Builders of controlled rectifiers, motor soft starters and AC switches need a disc-shaped thyristor that they can clamp between two heat sinks. The sinks carry both the load current and the heat. A fitter must be able to replace the disc whole and connect it to the existing firing board by its own pair of control leads, which leave on one side and run past live sinks. The board gives 1 A pulses from 20 V and has screw terminals for 0.5 mm² wires with ferrules.

The stack stands in a locked cabinet with clean, dry air. It is switched on and off about 30 times a day, so the disc heats and cools as often. Moisture must stay out for its whole life. An outside fuse clears faults. We expect to sell 20,000 a year.

| Need | Target or limit |
|---|---|
| Outline, TO-200AB | 14 ±0.5 mm between contact faces, faces 25 mm across, body at most 42 mm across without its connections |
| Locating pins in both sinks | 3.5 mm diameter, 1.8 mm high, on the axis |
| Clamp force from the stack | 8 kN |
| Peak voltage blocked, both directions | at least 1,400 V |
| Mean current, 50 Hz half waves | at least 500 A with contact faces at 55 °C and silicon at most 125 °C |
| Fault current | 5 kA for 10 ms |
| From the anode to any other terminal | at least 7 mm through air, 9 mm along surfaces |
| Lead length | at least 350 mm |
| Service life | 20 years |
| Factory cost | at most €25 |

---

**What the stack asks of the disc**

I buy the silicon as one tested element: a 29 mm wafer, alloyed to a 30 mm molybdenum disc, with its edge coated. Rated 1,600 V and 600 A, it covers the 1,400 V and 500 A with some margin. I size the rest for its full rating. A mean of 600 A in half waves is 600 × π/2 = 942 A rms, and the loss is about 1,100 W. The main path between the two contact faces must carry that current and 8 kN. The shell must seal for 20 years without carrying the clamp force.

**Pressed contacts, not soldered ones**

Soldering the wafer's cathode to copper would save two washers. But copper expands about 14 × 10⁻⁶ per kelvin more than silicon. Over 100 K, at 11.5 mm radius, that is 0.016 mm of shear at the rim, 30 times a day. Solder tires of this, so the cathode contact stays dry and slides.

From below, the stack is a copper cathode pole of 7.8 mm, a molybdenum washer of 0.5, fine silver of 0.1, the wafer of 0.4, its backing disc of 1.5 and a copper anode pole of 3.7. That makes 14.0 mm. The silver yields to fit the wafer's metal. The molybdenum expands nearly like silicon, and the copper slides on it.

Both poles meet the stack on a 23 mm boss, so the clamp presses on the same circle from both sides and does not bend the wafer. The smallest contact is on the cathode side. Inside the edge chamfer, less the washer's hole and the wire slot, it has about 352 mm². That gives 8,000 / 352 = 23 MPa and 942 / 352 = 2.7 A/mm².

**A gate contact inside the cathode pole**

The gate is at the wafer's centre, where the clamp force must not reach it. A pocket in the cathode pole holds a spring, a ceramic plunger and a headed wire. This sets the pole's height: 2 mm of locating hole, 0.8 mm of web and 5 mm of pocket make 7.8 mm.

The spring has three active coils of 0.3 mm stainless wire on a 1.7 mm mean diameter, about 4.8 N/mm. Closing the lid shortens it from 2.7 to 2.1 mm, which gives 2.9 N. With five coils in all it is solid at 1.5 mm, so 0.6 mm remains. A glass-filled PPS cup, the plunger and a PTFE sleeve keep the gate wire off the cathode copper.

**One rib to get round the voltage**

The insulator is a glazed alumina ring, 36 mm outside and 32 mm inside. A plain wall would leave only about 7.4 mm along the surface from the anode to the gate socket, short of the 9 mm asked. The height is fixed, so the path has to go sideways. One round rib, 40.5 mm across, lengthens it to 10.8 mm if the narrow gap at the socket's mouth counts as bridged, or 11.4 mm if followed into the recess to the pin. Through air, 8.2 mm remains.

**A tube that does three jobs**

The gate needs a sealed way out, and the capsule must be pumped out and filled with nitrogen. A solid pin and a separate filling stem would need two openings in the shell, each with its own brazed joint. One tube of 1.5 mm outside and 1.0 mm bore serves as lead-through, filling port and terminal pin, which helps the cost. It is an iron-nickel-cobalt alloy, since its expansion is close to alumina's.

**Soft copper round a stiff stack**

The anode side closes with a 0.4 mm copper diaphragm with a ring bead. The cathode side closes with a 0.5 mm lid flange, free over 6 mm between the pole's shoulder and the rim. Annealed copper yields at about 60 MPa, so bending the lid takes roughly 2 × (60 × 0.5² / 4) / 6 × 102 mm of circumference, about 130 N. The ceramic sees that, not 8 kN.

The lid meets a weld flange brazed under the ceramic. Cold welding would need dies that close on the rim from both sides. The rib covers all but the outer 0.65 mm of that rim, and the gate tube crosses it. I fuse the two edges with a plasma arc instead. The flanges are 41.8 mm across, which leaves 0.1 mm a side for the bead.

**Making 20,000 a year for the price**

- The diaphragm, both flanges and the silver cup are stamped from strip, with shallow forms and rounded bends. The cathode terminal is a 4.7 × 0.5 mm tab of the weld flange itself, so it costs no extra piece.
- The poles are turned from oxygen-free copper bar, with locating holes of 3.6 mm. The cathode pole's hole has a flat floor, because a drill's point, 1.1 mm deep, would break through the 0.8 mm web. The cathode pole is also milled.
- The insulator is pressed, turned before firing, fired and ground on its ends. The plunger is pressed and fired with generous play.
- The silicone locator ring is compression moulded and the guide cup injection moulded, with 0.5° of draft.
- The gate tube is cut from drawn stock. The gate wire is headed and bent, and the spring coiled. The molybdenum washer is blanked and lapped.

The element, PTFE sleeving, terminals, heat-shrink tube, ferrules and lead wire are bought. The leads have 3 kV insulation because they pass live sinks. They are twisted together and leave 24° apart.

**Closing it in the right order**

1. Braze the insulator, diaphragm, anode pole, weld flange and gate tube into a housing. A plug in the bore stops the tube flush. Braze the cathode pole into the lid flange. Lap the pole faces and plate.
2. Thread plunger, spring and cup over the gate wire's bend one at a time, add the sleeve, and press the cup into its pocket.
3. With the housing's mouth up, push in the element with its locator ring, then add the silver cup and hard washer.
4. Hold the lid tilted about 13° and 9 mm off centre, and feed the wire into the tube. This also sets the lid's angle. Let it sink until its step enters the weld flange's bore.
5. Weld the rim between chill rings. Pump out, fill with nitrogen, swage the tube's tip on the wire and braze it shut.
6. Test for leaks, and electrically under clamp load. The leads come with their terminals crimped on and the sleeves loose. Solder on the gate socket, push on the tab receptacle and shrink the sleeves over both.

**Check against the brief**

- Outline: met for the height, 14.0 mm, and the poles, 25 mm across and flat over 24.6 mm inside their chamfers. The body is 41.8 mm before welding; that the bead stays within its 0.1 mm a side is to be tested.
- Locating pins: met. Both holes are 3.6 mm wide and 2 mm deep, for pins of 3.5 and 1.8 mm.
- Clamp force: 23 MPa at the smallest contact; to be tested under load.
- Blocking: the element is rated 1,600 V; the closed capsule is to be tested.
- Current and temperature: to be tested. Over about 400 mm², 7.8 mm of copper and 0.5 mm of molybdenum give about 0.06 K/W on the cathode side. On the anode side, 3.7 and 1.5 mm give about 0.05, so together 0.027. At 1,100 W that takes 30 K of the 70 K allowed. The dry contacts and the silicon must fit in the rest.
- Fault current: designed for 6 kA, but 5 kA for 10 ms is not shown. I need the element's surge rating from its maker; then it is to be tested.
- Distances from the anode: met outside the capsule, 8.2 mm through air (7 asked) and 10.8 mm along the surface (9 asked) at the worst place, the gate socket. Inside, the gaps are shorter and rely on nitrogen and silicone, which the blocking test must prove.
- Lead length: met, 439 mm for the shorter lead against 350 mm.
- Firing board: the ferrules suit its 0.5 mm² terminals. Whether 1 A from 20 V fires the element is open until its gate data are compared with the pulses.
- Service life: to be tested. Twenty years bring 30 × 365 × 20 = 219,000 heatings, for which the fatigue of the copper flanges and brazed seams must still be worked out. Every seal is brazed or welded, and no rubber seals anything.
- Cost: not costed; parts and work must be priced against the €25. The shared tube, the stamped tab and the standard terminals serve it.

These weak spots remain. The surface path would be short for dirty air at this voltage, so the cabinet air must stay clean and dry. The gate head may sit 0.65 mm off centre, and I estimate that the plays add up to about 0.55 mm; a full tolerance sum must settle this before release. The gate force may vary from about 2.0 to 3.8 N with tolerances, and the element's maker has yet to say if that range suits the gate. Both poles are live, so the cabinet must guard the stack.

design.py (build123d, millimetres) builds the pieces and their assembly, and ends with product, the parts list, where each made piece names the folder of its shop programs. Its other words: bodies: what moves as one, the first standing still; joins: how the copies of a body hold; after: joints that move first; flexible: thin and springy; springs: their two ends; order: each copy with the way it comes from, and how far; set: formed after fitting; part_of: the larger machine; in_place: wound, tied or threaded where it sits; carries: the load of its use; yearly: how many are made in a year; spec: the ratings, loads, sizes and flows of such a product; turn: leaves its place by turning; tools: tool points with their payload; harnesses: wires and cables with their ends, holds and runs, cut to length; fills: oil, gas, sand, potting or vacuum in a vessel, not drawn.

FILE: design.py
"""Press-pack phase control thyristor, 1600 V 600 A, anode up, with its twisted gate leads."""
from math import cos, radians, sin, tan

from build123d import *


# Pole faces and locating holes to TO-200AB, for sinks with 3.5 mm pins
HEIGHT, POLE_D, POLE_CHAMFER = 14, 25, 0.2
HOLE_D, HOLE_DEPTH, DRILL_POINT = 3.6, 2, 118
GATE_ANGLE, TAB_ANGLE = 95, 71
CLAMP_N = 8000  # from the heat sinks' spring clamp

# The clamped stack, from below
CATHODE_H, WASHER_T, SILVER_T, WAFER_T, DISC_T = 7.8, 0.5, 0.1, 0.4, 1.5
WAFER_Z = CATHODE_H + WASHER_T + SILVER_T
DISC_Z = WAFER_Z + WAFER_T
ANODE_Z = DISC_Z + DISC_T
ANODE_H = HEIGHT - ANODE_Z
DISC_D, WAFER_D, WAFER_FLAT_D, SHALLOW_BEVEL, STEEP_BEVEL = 30, 29, 25.6, 0.08, 60  # a depth and an angle
MOAT_DS, MOAT_W, MOAT_DEPTH = (2.6, 5.2), 0.3, 0.03  # etched rings round gate and pilot cathode
COATING_H = 0.5
WASHER_D, WASHER_HOLE = 23, 6.5
SILVER_D, SILVER_H = 23.4, 0.5

# Locator ring: only the pips in its skirt are squeezed, between disc and ceramic, so the collar keeps its size
LOCATOR_D, LOCATOR_WEB, LOCATOR_LEAD_IN, SKIRT_PLAY, COLLAR_PLAY = 31.5, 1, 0.4, 0.05, 0.2
PIPS, PIP_D = 6, 1.4

# Cathode pole and lid flange; the lid's step centres it in the weld flange's bore
BOSS_D, POCKET_D, POCKET_Z, SLOT_W = 23, 5, 2.8, 2
LID_Z, LID_T, LID_RISE, LID_STEP_R, LID_SLOPE = 0.5, 0.5, 1, 16, 60
HEAD_H, POCKET_DEPTH = LID_Z + LID_RISE, CATHODE_H - POCKET_Z

# Weld flange, 42 at most to TO-200AB, with a 4.8 x 0.5 tab to IEC 61210, which is 4.6 to 4.8 wide
FLANGE_D, FLANGE_T, FLANGE_RISE, SEAT_D, SEAT_EDGE = 41.8, 0.5, 0.4, 37.6, 0.25
FLANGE_Z = LID_Z + LID_T
TAB_W, TAB_TIP_R, TAB_CHAMFER, TAB_HOLE, TAB_HOLE_BACK = 4.7, 28, 0.8, 1.5, 3.2
TAB_ROOT_W, TAB_ROOT_R, TAB_FILLET = 9, 21.5, 0.3  # a wide root keeps the tab's bending off the seam
BRAZE_GAP = 0.05

# Insulator and diaphragm: from anode to gate 11.4 of creepage and 8.2 of air, to the cathode 13.5 and 11
CERAMIC_D, RIB_D, RIB_T, RIB_Z, RIB_ROOT, CERAMIC_EDGE = 36, 40.5, 1.8, 9.6, 0.3, 0.2
CERAMIC_BORE, GATE_RECESS_D, GATE_RECESS = 32, 2.3, 0.5
CERAMIC_Z = FLANGE_Z + FLANGE_RISE + FLANGE_T
DIAPHRAGM_D, DIAPHRAGM_T, DIAPHRAGM_Z = 36, 0.4, 11.8
BEAD_R, BEAD_FLOOR, BEAD_DEPTH, BEAD_SLOPE = 14.3, 0.7, 0.6, 55
SHOULDER_D, ANODE_STEP = 26.4, 0.5  # both poles have this brazing shoulder

# Gate feedthrough: one tube, flush with the ceramic's bore, a 1.5 mm pin outside, its tip swaged on the gate wire
GATE_Z, PIN_D, TUBE_BORE, TUBE_L = 3.6, 1.5, 1, 8
NECK_D, NECK_L, NECK_CONE = 1.2, 1, 0.5
TUBE_R = CERAMIC_BORE / 2

# Sprung gate contact
WIRE_D, WIRE_BEND, WIRE_HEAD_D, WIRE_HEAD_H = 0.4, 1.4, 1, 0.25  # the bend is wide enough for the plunger to pass
WIRE_RISE, WIRE_REACH = WAFER_Z - GATE_Z, TUBE_R + TUBE_L
PTFE_D, PTFE_BORE, PTFE_L = 1.1, 0.5, 14  # too thick to slip into the gate tube
CUP_D, CUP_H, CUP_BORE, CUP_FLOOR, CUP_DRAFT = 4.9, 5.3, 2.3, 1.9, 0.5
CUP_NOTCH_W, CUP_NOTCH_H = 1.3, 2.2  # clears the sleeved wire with the spring at its free length
CUP_RIBS, CUP_RIB_R, CUP_RIB_L, CUP_GRIP = 4, 0.3, 3, 0.05
SPRING_WIRE, SPRING_D, SPRING_COILS, SPRING_FREE, SPRING_L = 0.3, 2, 3, 2.7, 2.1
SPRING_Z = POCKET_Z + CUP_FLOOR
PLUNGER_D, PLUNGER_HOLE = 2.1, 0.65
PLUNGER_Z = SPRING_Z + SPRING_L
PLUNGER_H = WAFER_Z - WIRE_HEAD_H - PLUNGER_Z
LID_TILT = 13  # as the wire is fed into the tube

# Lead terminals and their shrunk sleeves
WHITE_D, RED_D, RED_Z, SHRINK_T = 1.5, 2, 2.5, 0.3
SOCKET_R, SOCKET_L, SOCKET_D, SOCKET_BORE, SOCKET_SLIT = 18.3, 9.5, 2.1, 1.55, 0.3
BARREL_AT, BARREL_CONE, BARREL_D, BARREL_BORE = 4.6, 0.8, 1.8, 1.35
GATE_BEND_R, GATE_BEND, GATE_TAIL = 6, 27, 3.2
RECEPTACLE_R = TAB_ROOT_R + TAB_FILLET
RECEPTACLE_T, RECEPTACLE_W, RECEPTACLE_H, RECEPTACLE_L = 0.3, 5.6, 1.6, 6.4
RECEPTACLE_SLOT, RECEPTACLE_SEAM = 4.9, 1.2
CRIMP_AT, CRIMP_D, GRIP_AT, GRIP_D, GRIP_L = 9.5, 2.6, 14, 3.3, 2
CATHODE_BEND_R, CATHODE_BEND, CATHODE_TAIL, CATHODE_TAIL_D = 6, 18, 8.5, 3.2
FERRULE_D, FERRULE_BORE, FERRULE_L = 1.3, 1, 6  # DIN 46228-4, 0.5 x 6
PRESSED_W, PRESSED_H, PRESSED_L, DENT_PITCH = 1.6, 0.9, 5.5, 1.3  # as crimped on the strands
COLLAR_D, COLLAR_BORE, COLLAR_L, COLLAR_NOSE = 3.1, 2.6, 6, 1.4
FERRULE_ANGLE = 86
AT_WHITE_END = Pos(-37, -69.5, 4.25) * Rot(Z=FERRULE_ANGLE)
AT_RED_END = Pos(-38.6, -71.7, COLLAR_D / 2) * Rot(Z=FERRULE_ANGLE)

# The twisted pair: where the leads cross, white and red on top in turn
PAIR_Z, PAIR_R, WHITE_L, RED_L = 1.9, 0.9, 452, 439
WHITE_WAY = [(4, 40), (8, 45), (10, 52)]  # from the gate sleeve to the first crossing
CROSSINGS = [(11, 63), (5, 74), (0, 81), (-4, 85), (-9, 90), (-14, 97), (-18, 104), (-24, 111), (-31, 115), (-38, 116),
             (-50, 117), (-61, 122), (-72, 124), (-84, 123), (-93, 120), (-100, 112), (-105, 103), (-108, 95), (-110, 86),
             (-117, 75), (-125, 66), (-129, 51), (-128, 40), (-124, 30), (-119, 21), (-109, 8), (-105, -8), (-103, -20),
             (-100, -33), (-94, -49), (-90, -65), (-82, -75), (-73, -79), (-58, -82), (-44, -76)]

UP = (Align.CENTER, Align.CENTER, Align.MIN)
AHEAD = (Align.MIN, Align.CENTER, Align.MIN)


def formed_section(middle, thickness):
    """Section of a formed strip about its middle line, with bends of one thickness inside."""
    with BuildSketch() as section:
        with BuildLine():
            FilletPolyline(middle, radius=1.5 * thickness)
        trace(line_width=thickness)
    return section.sketch


def lid_section(inner=BOSS_D / 2 + BRAZE_GAP, outer=FLANGE_D / 2):
    low, high = LID_T / 2, LID_T / 2 + LID_RISE
    run = LID_RISE / tan(radians(LID_SLOPE))
    return formed_section([(inner, high), (LID_STEP_R - run, high), (LID_STEP_R, low), (outer, low)], LID_T)


def diaphragm_section(inner=POLE_D / 2 + BRAZE_GAP, outer=DIAPHRAGM_D / 2):
    level, floor = DIAPHRAGM_T / 2, DIAPHRAGM_T / 2 - BEAD_DEPTH
    near, far = BEAD_FLOOR / 2, BEAD_FLOOR / 2 + BEAD_DEPTH / tan(radians(BEAD_SLOPE))
    return formed_section([(inner, level), (BEAD_R - far, level), (BEAD_R - near, floor), (BEAD_R + near, floor),
                           (BEAD_R + far, level), (outer, level)], DIAPHRAGM_T)


def make_insulator():
    bore, wall, height = CERAMIC_BORE / 2, CERAMIC_D / 2, DIAPHRAGM_Z - CERAMIC_Z
    with BuildPart() as insulator:
        with BuildSketch(Plane.XZ) as section:
            with Locations((bore, 0)):
                Rectangle(wall - bore, height, align=Align.MIN)
            chamfer(section.vertices(), CERAMIC_EDGE)
            with Locations((RIB_D / 2, RIB_Z - CERAMIC_Z)):
                SlotOverall(RIB_D / 2 - bore, RIB_T, align=(Align.MAX, Align.CENTER))
            fillet(section.vertices().filter_by_position(Axis.X, wall - 0.01, wall + 0.01).sort_by(Axis.Y)[1:-1], RIB_ROOT)
        revolve(axis=Axis.Z)
        with Locations(Plane.YZ.offset(wall) * Pos(0, GATE_Z - CERAMIC_Z)):
            CounterBoreHole(PIN_D / 2 + BRAZE_GAP, GATE_RECESS_D / 2, GATE_RECESS, depth=wall - bore + 1)
    return insulator.part


def make_anode_pole():
    point = HOLE_D / 2 / tan(radians(DRILL_POINT / 2))
    with BuildPart() as pole:
        Cylinder(BOSS_D / 2, ANODE_STEP, align=UP)  # as wide as the cathode's boss, so the clamp cannot bend the wafer
        with Locations((0, 0, ANODE_STEP)):
            Cylinder(SHOULDER_D / 2, DIAPHRAGM_Z - ANODE_Z - ANODE_STEP, align=UP)
            Cylinder(POLE_D / 2, ANODE_H - ANODE_STEP, align=UP)
        with Locations((0, 0, ANODE_H)):
            Hole(HOLE_D / 2, HOLE_DEPTH)
        with Locations((0, 0, ANODE_H - HOLE_DEPTH - point)):
            Cone(0, HOLE_D / 2, point, align=UP, mode=Mode.SUBTRACT)
        ends = pole.edges().filter_by(GeomType.CIRCLE).group_by(Axis.Z)
        chamfer(ends[0] + ends[-1], POLE_CHAMFER)
    return pole.part


def make_cathode_pole():
    with BuildPart() as pole:
        Cylinder(POLE_D / 2, HEAD_H, align=UP)
        with Locations((0, 0, LID_Z)):
            Cylinder(SHOULDER_D / 2, LID_RISE, align=UP)
        Cylinder(BOSS_D / 2, CATHODE_H, align=UP)
        Cylinder(HOLE_D / 2, HOLE_DEPTH, align=UP, mode=Mode.SUBTRACT)
        ends = pole.edges().filter_by(GeomType.CIRCLE).group_by(Axis.Z)
        chamfer(ends[0] + ends[-1], POLE_CHAMFER)
        with BuildSketch(Plane.XY.offset(POCKET_Z)):  # pocket for the guide cup, slot for the gate wire
            Circle(POCKET_D / 2)
            Rectangle(POLE_D / 2, SLOT_W, align=(Align.MIN, Align.CENTER))
        extrude(amount=POCKET_DEPTH, mode=Mode.SUBTRACT)
    return pole.part


def make_diaphragm():
    with BuildPart() as diaphragm:
        with BuildSketch(Plane.XZ):
            add(diaphragm_section())
        revolve(axis=Axis.Z)
    return diaphragm.part


def make_lid_flange():
    with BuildPart() as lid:
        with BuildSketch(Plane.XZ):
            add(lid_section())
        revolve(axis=Axis.Z)
    return lid.part


def make_weld_flange():
    """A flat rim round an embossed seat for the insulator."""
    under = [(CERAMIC_BORE / 2, FLANGE_RISE), (SEAT_D / 2, FLANGE_RISE), (SEAT_D / 2 + FLANGE_RISE, 0), (FLANGE_D / 2, 0)]
    with BuildPart() as flange:
        with BuildSketch(Plane.XZ) as section:
            Polygon(*under, *[(r, z + FLANGE_T) for r, z in under[::-1]], align=None)
            fillet(section.vertices().sort_by(Axis.X)[2:-2], SEAT_EDGE)
        revolve(axis=Axis.Z)
        with BuildSketch() as tab:
            Rectangle(TAB_TIP_R, TAB_W, align=(Align.MIN, Align.CENTER))
            chamfer(tab.vertices().group_by(Axis.X)[-1], TAB_CHAMFER)
            Rectangle(TAB_ROOT_R, TAB_ROOT_W, align=(Align.MIN, Align.CENTER))
            corners = tab.vertices().filter_by_position(Axis.X, TAB_ROOT_R - 0.01, TAB_ROOT_R + 0.01)
            fillet(corners, TAB_FILLET)
            Circle(FLANGE_D / 2 - 0.1, mode=Mode.SUBTRACT)
            with Locations((TAB_TIP_R - TAB_HOLE_BACK, 0)):
                Circle(TAB_HOLE / 2, mode=Mode.SUBTRACT)
        extrude(amount=FLANGE_T)
    return flange.part


def make_gate_tube():
    neck = TUBE_L - NECK_L
    with BuildPart() as tube:
        with BuildSketch(Plane.XZ):
            Polygon((PIN_D / 2, 0), (PIN_D / 2, neck - NECK_CONE), (NECK_D / 2, neck), (NECK_D / 2, TUBE_L),
                    (WIRE_D / 2, TUBE_L), (WIRE_D / 2, neck), (TUBE_BORE / 2, neck - NECK_CONE), (TUBE_BORE / 2, 0), align=None)
        revolve(axis=Axis.Z)
    return tube.part


def make_backing_disc():
    with BuildPart() as disc:
        Cylinder(DISC_D / 2, DISC_T, align=UP)
    return disc.part


# The shallow bevel crosses the forward blocking junction, the steep one the reverse junction
BEVEL = [(WAFER_FLAT_D / 2, 0), (WAFER_D / 2 - (WAFER_T - SHALLOW_BEVEL) / tan(radians(STEEP_BEVEL)), SHALLOW_BEVEL), (WAFER_D / 2, WAFER_T)]


def make_wafer():
    """The diffused PNPN slice, cathode side down; with its backing disc and edge coating it is the bought element."""
    with BuildPart() as wafer:
        with BuildSketch(Plane.XZ):
            Polygon((0, 0), *BEVEL, (0, WAFER_T), align=None)
            with Locations([(d / 2, 0) for d in MOAT_DS]):
                Rectangle(MOAT_W, 2 * MOAT_DEPTH, mode=Mode.SUBTRACT)
        revolve(axis=Axis.Z)
    return wafer.part


def make_edge_coating():
    with BuildPart() as coating:
        with BuildSketch(Plane.XZ):
            Polygon((WAFER_FLAT_D / 2, -COATING_H), (DISC_D / 2, -COATING_H), (DISC_D / 2, WAFER_T), *BEVEL[::-1], align=None)
        revolve(axis=Axis.Z)
    return coating.part


def make_soft_washer():
    wall, floor = (SILVER_D - SILVER_T) / 2, SILVER_T / 2
    with BuildPart() as washer:
        with BuildSketch(Plane.XZ):
            add(formed_section([(WASHER_HOLE / 2, floor), (wall, floor), (wall, SILVER_H)], SILVER_T))
        revolve(axis=Axis.Z)
    return washer.part


def make_hard_washer():
    with BuildPart() as washer:
        Cylinder(WASHER_D / 2, WASHER_T, align=UP)
        Hole(WASHER_HOLE / 2)
    return washer.part


def make_locator_ring():
    """z = 0 is the wafer's cathode face: the collar stands on it and centres the washers, the skirt centres the disc."""
    back, collar, skirt, tip = -COATING_H - LOCATOR_WEB, SILVER_D / 2 + COLLAR_PLAY, DISC_D / 2 + SKIRT_PLAY, WAFER_T + DISC_T
    with BuildPart() as ring:
        with BuildSketch(Plane.XZ) as section:
            Polygon((collar, back), (LOCATOR_D / 2, back), (LOCATOR_D / 2, tip), (skirt, tip), (skirt, -COATING_H),
                    (WAFER_FLAT_D / 2, -COATING_H), (WAFER_FLAT_D / 2, 0), (collar, 0), align=None)
            ends = section.vertices().group_by(Axis.Y)
            chamfer([ends[0].sort_by(Axis.X)[0], ends[-1].sort_by(Axis.X)[0]], LOCATOR_LEAD_IN)
        revolve(axis=Axis.Z)
        with Locations((0, 0, WAFER_T + PIP_D / 2)):
            with PolarLocations((DISC_D + CERAMIC_BORE) / 4, PIPS, start_angle=180 / PIPS):
                Sphere(PIP_D / 2)
    return ring.part


def make_guide_cup():
    with BuildPart() as cup:
        with BuildSketch(Plane.XY.offset(CUP_H)):
            Circle(CUP_D / 2)
        extrude(amount=-CUP_H, taper=CUP_DRAFT)
        with BuildSketch(Plane.XY.offset(CUP_H)):  # crush ribs hold it in the pocket
            with PolarLocations(POCKET_D / 2 + CUP_GRIP - CUP_RIB_R, CUP_RIBS, start_angle=180 / CUP_RIBS):
                Circle(CUP_RIB_R)
        extrude(amount=-CUP_RIB_L)
        with Locations((0, 0, CUP_FLOOR)):
            Cylinder(CUP_BORE / 2, CUP_H, align=UP, mode=Mode.SUBTRACT)
        with BuildSketch():  # notch for the gate wire
            SlotCenterPoint((CUP_D / 2, 0), (0, 0), CUP_NOTCH_W)
        extrude(amount=CUP_NOTCH_H, mode=Mode.SUBTRACT)
    return cup.part


def make_gate_spring():
    with BuildPart() as spring:
        Cylinder(SPRING_D / 2, SPRING_L, align=UP)
        Hole(SPRING_D / 2 - SPRING_WIRE)
    return spring.part


def make_plunger():
    with BuildPart() as plunger:
        Cylinder(PLUNGER_D / 2, PLUNGER_H, align=UP)
        chamfer(plunger.edges().filter_by(GeomType.CIRCLE), 0.1)
        Hole(PLUNGER_HOLE / 2)
    return plunger.part


def make_gate_wire():
    with BuildPart() as wire:
        with BuildLine(Plane.XZ):
            FilletPolyline((0, WIRE_RISE), (0, 0), (WIRE_REACH, 0), radius=WIRE_BEND)
        with BuildSketch(Plane.XY.offset(WIRE_RISE)):
            Circle(WIRE_D / 2)
        sweep()
        with Locations((0, 0, WIRE_RISE - WIRE_HEAD_H)):
            Cylinder(WIRE_HEAD_D / 2, WIRE_HEAD_H, align=UP)
    return wire.part


def make_wire_sleeve():
    with BuildPart() as sleeve:
        Cylinder(PTFE_D / 2, PTFE_L, align=UP)
        Hole(PTFE_BORE / 2)
    return sleeve.part


def socket_line(mouth_d, barrel_d):
    """One side of the gate socket, from its mouth to the end of its crimp barrel."""
    return [(0, mouth_d / 2), (BARREL_AT, mouth_d / 2), (BARREL_AT + BARREL_CONE, barrel_d / 2), (SOCKET_L, barrel_d / 2)]


def make_gate_socket():
    """Socket for a 1.5 mm pin; the solder is fed through its slit."""
    with BuildPart() as socket:
        with BuildSketch():
            Polygon(*socket_line(SOCKET_BORE, BARREL_BORE), *socket_line(SOCKET_D, BARREL_D)[::-1], align=None)
        revolve(axis=Axis.X)
        Box(BARREL_AT, SOCKET_SLIT, SOCKET_D, align=AHEAD, mode=Mode.SUBTRACT)
    return socket.part


def make_flat_receptacle():
    """4.8 x 0.5 receptacle to DIN 46247; z = 0 is the tab's underside."""
    axis = RED_Z - FLANGE_Z
    with BuildPart() as receptacle:
        with BuildSketch(Plane.YZ):
            with Locations((0, -RECEPTACLE_T)):
                RectangleRounded(RECEPTACLE_W, RECEPTACLE_H, 0.5, align=(Align.CENTER, Align.MIN))
            Rectangle(RECEPTACLE_SLOT, FLANGE_T, align=(Align.CENTER, Align.MIN), mode=Mode.SUBTRACT)
            Rectangle(RECEPTACLE_SEAM, RECEPTACLE_H, align=(Align.CENTER, Align.MIN), mode=Mode.SUBTRACT)
        extrude(amount=RECEPTACLE_L)
        with BuildSketch(Plane.XZ):  # neck
            under = axis - CRIMP_D / 2
            Polygon((RECEPTACLE_L, -RECEPTACLE_T), (CRIMP_AT, under), (CRIMP_AT, under + RECEPTACLE_T), (RECEPTACLE_L, 0), align=None)
        extrude(amount=CRIMP_D / 4, both=True)
        for at, d, length in ((CRIMP_AT, CRIMP_D, GRIP_AT - CRIMP_AT), (GRIP_AT, GRIP_D, GRIP_L)):
            with BuildSketch(Plane.YZ.offset(at)):
                with Locations((0, axis)):
                    Circle(d / 2)
                    Circle(RED_D / 2, mode=Mode.SUBTRACT)
            extrude(amount=length)
    return receptacle.part


def sleeve_tail(start, radius, angle, length):
    """Middle line of a sleeve behind its terminal: a bend, clockwise if the angle is negative, and a straight end."""
    with BuildLine() as tail:
        bend = JernArc(start, (1, 0), radius, angle)
        PolarLine(bend @ 1, length, angle)
    return tail.wire()


GATE_SLEEVE_TAIL = sleeve_tail((SOCKET_L, 0), GATE_BEND_R, -GATE_BEND, GATE_TAIL)
CATHODE_SLEEVE_TAIL = sleeve_tail((GRIP_AT + GRIP_L + 1, 0), CATHODE_BEND_R, CATHODE_BEND, CATHODE_TAIL)


def make_gate_sleeve():
    with BuildPart() as sleeve:
        with BuildSketch():
            Polygon(*socket_line(SOCKET_D, BARREL_D), *socket_line(SOCKET_D + 2 * SHRINK_T, BARREL_D + 2 * SHRINK_T)[::-1], align=None)
        revolve(axis=Axis.X)
        with BuildSketch(Plane.YZ.offset(SOCKET_L)):
            Circle(WHITE_D / 2 + SHRINK_T)
            Circle(WHITE_D / 2, mode=Mode.SUBTRACT)
        sweep(path=GATE_SLEEVE_TAIL)
    return sleeve.part


def make_cathode_sleeve():
    """Shrunk over the flat receptacle, its crimp and its insulation grip; z = 0 is the lead's axis."""
    flat = FLANGE_Z - RECEPTACLE_T + RECEPTACLE_H / 2 - RED_Z
    grip_end = GRIP_AT + GRIP_L
    with BuildPart() as sleeve:
        for wall, tail_d, mode in ((SHRINK_T, CATHODE_TAIL_D, Mode.ADD), (0, RED_D, Mode.SUBTRACT)):
            for x in (0, RECEPTACLE_L + 0.4):
                with BuildSketch(Plane.YZ.offset(x)):
                    with Locations((0, flat)):
                        RectangleRounded(RECEPTACLE_W + 2 * wall, RECEPTACLE_H + 2 * wall, 0.5 + wall)
            for x, d in ((CRIMP_AT, CRIMP_D), (GRIP_AT - 2, CRIMP_D), (GRIP_AT, GRIP_D), (grip_end, GRIP_D), (grip_end + 1, tail_d - 2 * wall)):
                with BuildSketch(Plane.YZ.offset(x)):
                    Circle(d / 2 + wall)
            loft(ruled=True, mode=mode)
        with BuildSketch(Plane.YZ.offset(grip_end + 1)):
            Circle(CATHODE_TAIL_D / 2)
            Circle(RED_D / 2, mode=Mode.SUBTRACT)
        sweep(path=CATHODE_SLEEVE_TAIL)
    return sleeve.part


def make_ferrule():
    with BuildPart() as ferrule:
        with BuildSketch(Plane.YZ.offset(COLLAR_L - COLLAR_NOSE)):
            Circle(FERRULE_D / 2)
            Circle(FERRULE_BORE / 2, mode=Mode.SUBTRACT)
        extrude(amount=COLLAR_NOSE + FERRULE_L - PRESSED_L)
        with BuildSketch(Plane.YZ.offset(COLLAR_L + FERRULE_L)):
            RectangleRounded(PRESSED_W, PRESSED_H, 0.3)
        extrude(amount=-PRESSED_L)
        with Locations((COLLAR_L + FERRULE_L - PRESSED_L / 2, 0, PRESSED_H / 2)):  # the crimping die's dents
            with GridLocations(DENT_PITCH, 0, 4, 1):
                Box(DENT_PITCH / 2, PRESSED_W, 0.3, mode=Mode.SUBTRACT)
    return ferrule.part


def make_ferrule_collar():
    neck = COLLAR_L - COLLAR_NOSE
    with BuildPart() as collar:
        with BuildSketch():
            Polygon((0, COLLAR_BORE / 2), (neck, COLLAR_BORE / 2), (neck, FERRULE_D / 2), (COLLAR_L, FERRULE_D / 2),
                    (COLLAR_L, FERRULE_D / 2 + 0.2), (neck + 0.2, COLLAR_D / 2), (0, COLLAR_D / 2), align=None)
        revolve(axis=Axis.X)
    return collar.part


GATE, TAB, OUTWARD = Rot(Z=GATE_ANGLE), Rot(Z=TAB_ANGLE), Rot(Y=90)
AT_SOCKET = GATE * Pos(SOCKET_R, 0, GATE_Z)
AT_RED = TAB * Pos(RECEPTACLE_R, 0, RED_Z)

if __name__ == "__main__":
    ferrule, collar = make_ferrule(), make_ferrule_collar()
    assembly = Compound(children=[
        GATE * Pos(Z=CERAMIC_Z) * make_insulator(),  # Insulator-1
        Pos(Z=DIAPHRAGM_Z) * make_diaphragm(),  # Diaphragm-1
        Pos(Z=ANODE_Z) * make_anode_pole(),  # Anode pole-1
        TAB * Pos(Z=FLANGE_Z) * make_weld_flange(),  # Weld flange-1
        GATE * Pos(TUBE_R, 0, GATE_Z) * OUTWARD * make_gate_tube(),  # Gate tube-1
        GATE * make_cathode_pole(),  # Cathode pole-1
        Pos(Z=LID_Z) * make_lid_flange(),  # Lid flange-1
        Pos(Z=DISC_Z) * make_backing_disc(),  # Backing disc-1
        Pos(Z=WAFER_Z) * make_wafer(),  # Wafer-1
        Pos(Z=WAFER_Z) * make_edge_coating(),  # Edge coating-1
        Pos(Z=WAFER_Z) * Rot(X=180) * make_soft_washer(),  # Soft washer-1
        Pos(Z=CATHODE_H) * make_hard_washer(),  # Hard washer-1
        Pos(Z=WAFER_Z) * make_locator_ring(),  # Locator ring-1
        GATE * Pos(Z=POCKET_Z) * make_guide_cup(),  # Guide cup-1
        Pos(Z=SPRING_Z) * make_gate_spring(),  # Gate spring-1
        Pos(Z=PLUNGER_Z) * make_plunger(),  # Plunger-1
        GATE * Pos(Z=GATE_Z) * make_gate_wire(),  # Gate wire-1
        GATE * Pos(WIRE_BEND, 0, GATE_Z) * OUTWARD * make_wire_sleeve(),  # Wire sleeve-1
        AT_SOCKET * make_gate_socket(),  # Gate socket-1
        AT_SOCKET * make_gate_sleeve(),  # Gate sleeve-1
        TAB * Pos(RECEPTACLE_R, 0, FLANGE_Z) * make_flat_receptacle(),  # Flat receptacle-1
        AT_RED * make_cathode_sleeve(),  # Cathode sleeve-1
        *[place * ferrule for place in (AT_WHITE_END, AT_RED_END)],  # Ferrule
        *[place * collar for place in (AT_WHITE_END, AT_RED_END)],  # Ferrule collar
    ])


def point(place, local):
    return list((place * Pos(local)).position)


def through(place, tail):
    return [point(place, tail @ t) for t in (0.3, 0.65, 1)]


def way(angle, length=1):
    return [length * cos(radians(angle)), length * sin(radians(angle)), 0]


def twisted(phase):
    """One lead's way round the other, right-handed, half a turn from crossing to crossing."""
    middle = Spline([(x, y, PAIR_Z) for x, y in CROSSINGS])
    marks = [middle.param_at_point((x, y, PAIR_Z)) for x, y in CROSSINGS]
    places = [a + (b - a) * k / 4 for a, b in zip(marks, marks[1:]) for k in range(4)] + [1]
    return [list(middle @ t + Vector(0, 0, PAIR_R).rotate(Axis((0, 0, 0), middle % t), phase + 45 * k)) for k, t in enumerate(places)]


ABOVE, BELOW = [0, 0, 1], [0, 0, -1]
NICKEL, FERRULE = "nickel", "insulated ferrule 0.5 mm2 DIN 46228-4"
ELEMENT = "thyristor element 30 x 1.9, diffused PNPN on molybdenum, edge passivated, 1600 V 600 A 1100 W"

product = {
    "name": "Press-pack phase control thyristor with gate leads",
    "yearly": 20000,
    "pieces": {
        "Insulator": {"folder": "insulator", "material": "ceramic Al2O3", "finish": "white glaze"},
        "Diaphragm": {"folder": "diaphragm", "material": "copper OFHC", "finish": NICKEL},
        "Anode pole": {"folder": "anode_pole", "material": "copper OFHC", "finish": NICKEL},
        "Weld flange": {"folder": "weld_flange", "material": "copper OFHC", "finish": NICKEL},
        "Gate tube": {"folder": "gate_tube", "material": "nickel alloy Kovar", "finish": NICKEL, "set": True},
        "Cathode pole": {"folder": "cathode_pole", "material": "copper OFHC", "finish": NICKEL},
        "Lid flange": {"folder": "lid_flange", "material": "copper OFHC", "finish": NICKEL},
        "Backing disc": {"bought": ELEMENT, "material": "molybdenum", "grams": 10.8},
        "Wafer": {"bought": ELEMENT, "material": "crystal silicon", "finish": "aluminium", "grams": 0.6},
        "Edge coating": {"bought": ELEMENT, "material": "silicone", "finish": "green rubber", "grams": 0.2},
        "Soft washer": {"folder": "soft_washer", "material": "fine silver"},
        "Hard washer": {"folder": "hard_washer", "material": "molybdenum"},
        "Locator ring": {"folder": "locator_ring", "material": "silicone", "finish": "red rubber"},
        "Guide cup": {"folder": "guide_cup", "material": "PPS-GF40", "finish": "brown plastic"},
        "Gate spring": {"folder": "gate_spring", "material": "stainless steel 304"},
        "Plunger": {"folder": "plunger", "material": "ceramic Al2O3"},
        "Gate wire": {"folder": "gate_wire", "material": "copper", "finish": "silver", "flexible": True},
        "Wire sleeve": {"bought": "PTFE sleeving 0.5 x 1.1", "material": "PTFE", "finish": "white plastic"},
        "Gate socket": {"bought": "crimp socket for 1.5 mm pin", "material": "brass C260", "finish": "tin"},
        "Gate sleeve": {"bought": "heat-shrink tube 2.4 mm 2:1", "material": "polyolefin", "finish": "black plastic", "flexible": True},
        "Flat receptacle": {"bought": "flat receptacle 4.8 x 0.5 DIN 46247, spring clip", "material": "brass C260", "finish": "tin"},
        "Cathode sleeve": {"bought": "heat-shrink tube 4.8 mm 3:1", "material": "polyolefin", "finish": "black plastic", "flexible": True},
        "Ferrule": {"bought": FERRULE, "material": "copper", "finish": "tin"},
        "Ferrule collar": {"bought": FERRULE, "material": "PP", "finish": "white plastic"},
    },
    "bodies": {"capsule": []},  # plunger and wire slide 0.6 in the cup once, as the lid closes
    "joins": [
        ["Diaphragm-1", "Insulator-1", "braze"],
        ["Anode pole-1", "Diaphragm-1", "braze"],
        ["Weld flange-1", "Insulator-1", "braze"],
        ["Gate tube-1", "Insulator-1", "braze"],
        ["Cathode pole-1", "Lid flange-1", "braze"],
        ["Locator ring-1", "Backing disc-1", "press"],  # by its pips
        ["Locator ring-1", "Insulator-1", "press"],
        ["Guide cup-1", "Cathode pole-1", "press"],
        ["Lid flange-1", "Weld flange-1", "weld"],  # the two edges are fused by a pulsed plasma arc, between chill rings
        # The capsule is pumped out and filled through the gate tube; then its tip is swaged on the wire and, held in chill jaws, silver-brazed shut
        ["Gate tube-1", "Gate wire-1", "crimp"],
        ["Gate tube-1", "Gate wire-1", "solder"],
        ["Gate socket-1", "Gate tube-1", "solder"],  # tin-silver
        ["Flat receptacle-1", "Weld flange-1", "clamp"],
        ["Gate sleeve-1", "Gate socket-1", "press"],  # shrunk on by heat
        ["Cathode sleeve-1", "Flat receptacle-1", "press"],  # shrunk on by heat
    ],
    "springs": [{"copy": "Gate spring-1", "from": ["capsule", [0, 0, SPRING_Z]], "to": ["capsule", [0, 0, PLUNGER_Z]]}],
    "order": [
        {"group": "housing", "steps": [
            {"put": ["Insulator-1"]},
            {"put": ["Diaphragm-1"], "from": ABOVE, "travel": 10},
            {"put": ["Anode pole-1"], "from": BELOW, "travel": 20},
            {"put": ["Weld flange-1"], "from": BELOW, "travel": 10},
            {"put": ["Gate tube-1"], "from": way(GATE_ANGLE), "travel": 15}]},  # up to the jig's plug in the bore
        {"group": "gate contact", "steps": [
            {"put": ["Guide cup-1"]},
            {"put": ["Gate spring-1"], "from": ABOVE, "travel": 10},
            {"put": ["Plunger-1"], "from": ABOVE, "travel": 10},
            # Plunger, spring and cup pass the wire's bend one at a time, and nest only under its head
            {"put": ["Gate wire-1"], "in_place": "threaded"},
            {"put": ["Wire sleeve-1"], "from": way(GATE_ANGLE), "travel": 25}]},
        {"group": "lid", "steps": [
            {"put": ["Cathode pole-1"]},
            {"put": ["Lid flange-1"], "from": ABOVE, "travel": 10},
            {"put": ["@gate contact"], "from": ABOVE, "travel": 10}]},  # the cup into the pocket, the wire into the slot, in plain view
        {"group": "element", "steps": [
            {"put": ["Backing disc-1", "Wafer-1", "Edge coating-1"]},
            {"put": ["Locator ring-1"], "from": BELOW, "travel": 10}]},
        {"put": ["@housing"]},  # it is filled with its mouth up and turned over once it is shut
        {"put": ["@element"], "from": BELOW, "travel": 15},
        {"put": ["Soft washer-1"], "from": BELOW, "travel": 15},
        {"put": ["Hard washer-1"], "from": BELOW, "travel": 15},
        {"put": ["@lid"], "turn": {"at": point(GATE, (FLANGE_D / 2, 0, FLANGE_Z)), "axis": way(GATE_ANGLE - 90), "angle": LID_TILT},
         "path": [point(GATE * Rot(Y=-LID_TILT), (-TUBE_L - 1, 0, 0)), [0, 0, -15]]},
        # Socket, receptacle and ferrules are crimped on the leads first and come with them
        {"put": ["Gate socket-1"], "from": way(GATE_ANGLE), "travel": 15},
        {"put": ["Flat receptacle-1"], "from": way(TAB_ANGLE), "travel": 15},
        *[{"put": [f"Ferrule-{k}", f"Ferrule collar-{k}"], "from": way(FERRULE_ANGLE), "travel": 15} for k in (1, 2)],
        # The sleeves wait unshrunk on the leads, slide down over the terminals and are shrunk there
        {"put": ["Gate sleeve-1"], "from": way(GATE_ANGLE), "travel": 20},
        {"put": ["Cathode sleeve-1"], "from": way(TAB_ANGLE), "travel": 25},
    ],
    "harnesses": [{
        "name": "Gate leads", "after": "Ferrule collar-2",
        "ends": {
            "gate": {"on": "Gate tube-1", "drawn": "Gate socket-1", "by": "bullet", "at": point(AT_SOCKET, (SOCKET_L, 0, 0)), "out": way(GATE_ANGLE)},
            "cathode": {"on": "Weld flange-1", "drawn": "Flat receptacle-1", "by": "spade 4.8", "at": point(AT_RED, (GRIP_AT + GRIP_L, 0, 0)), "out": way(TAB_ANGLE)},
            "white": {"on": "Ferrule-1", "drawn": "Ferrule collar-1", "by": "ferrule", "at": point(AT_WHITE_END, (COLLAR_L / 2, 0, 0)), "out": way(FERRULE_ANGLE, -1)},
            "red": {"on": "Ferrule-2", "drawn": "Ferrule collar-2", "by": "ferrule", "at": point(AT_RED_END, (COLLAR_L / 2, 0, 0)), "out": way(FERRULE_ANGLE, -1)}},
        "runs": [
            {"via": ["gate", WHITE_L, *through(AT_SOCKET, GATE_SLEEVE_TAIL), *[[x, y, GATE_Z] for x, y in WHITE_WAY], *twisted(0), "white"], "dressed": True},
            {"via": ["cathode", RED_L, *through(AT_RED, CATHODE_SLEEVE_TAIL), *twisted(180)[:-1], "red"], "dressed": True}],
        "wires": [["G", "gate.1", "white.1", "AWG20 PTFE 3000 V white", 1], ["K", "cathode.1", "red.1", "AWG20 silicone 3000 V red", 1]]}],
    "fills": [{"in": "Insulator-1", "of": "nitrogen", "litres": 0.002}],
    "part_of": "clamped rectifier stack",
    "carries": [{"on": ["Anode pole-1"], "newtons": CLAMP_N}],
    "spec": {"volts": 1600, "amps": 600, "hz": 50, "ka": 6, "watts_lost": 1100, "grams": 85, "cooling": "heat sinks on both poles",
             "hot": {"Wafer-1": 125, "Backing disc-1": 125},
             "mates": [["Anode pole-1", "disc 25", [0, 0, HEIGHT], ABOVE], ["Cathode pole-1", "disc 25", [0, 0, 0], BELOW],
                       ["Weld flange-1", "tab 4.8 x 0.5"], ["Gate tube-1", "pin 1.5"]],
             "swap": {"pull": ABOVE, "grip": "Insulator-1", "release": "the stack's clamp", "live": False, "tools": True}},
}
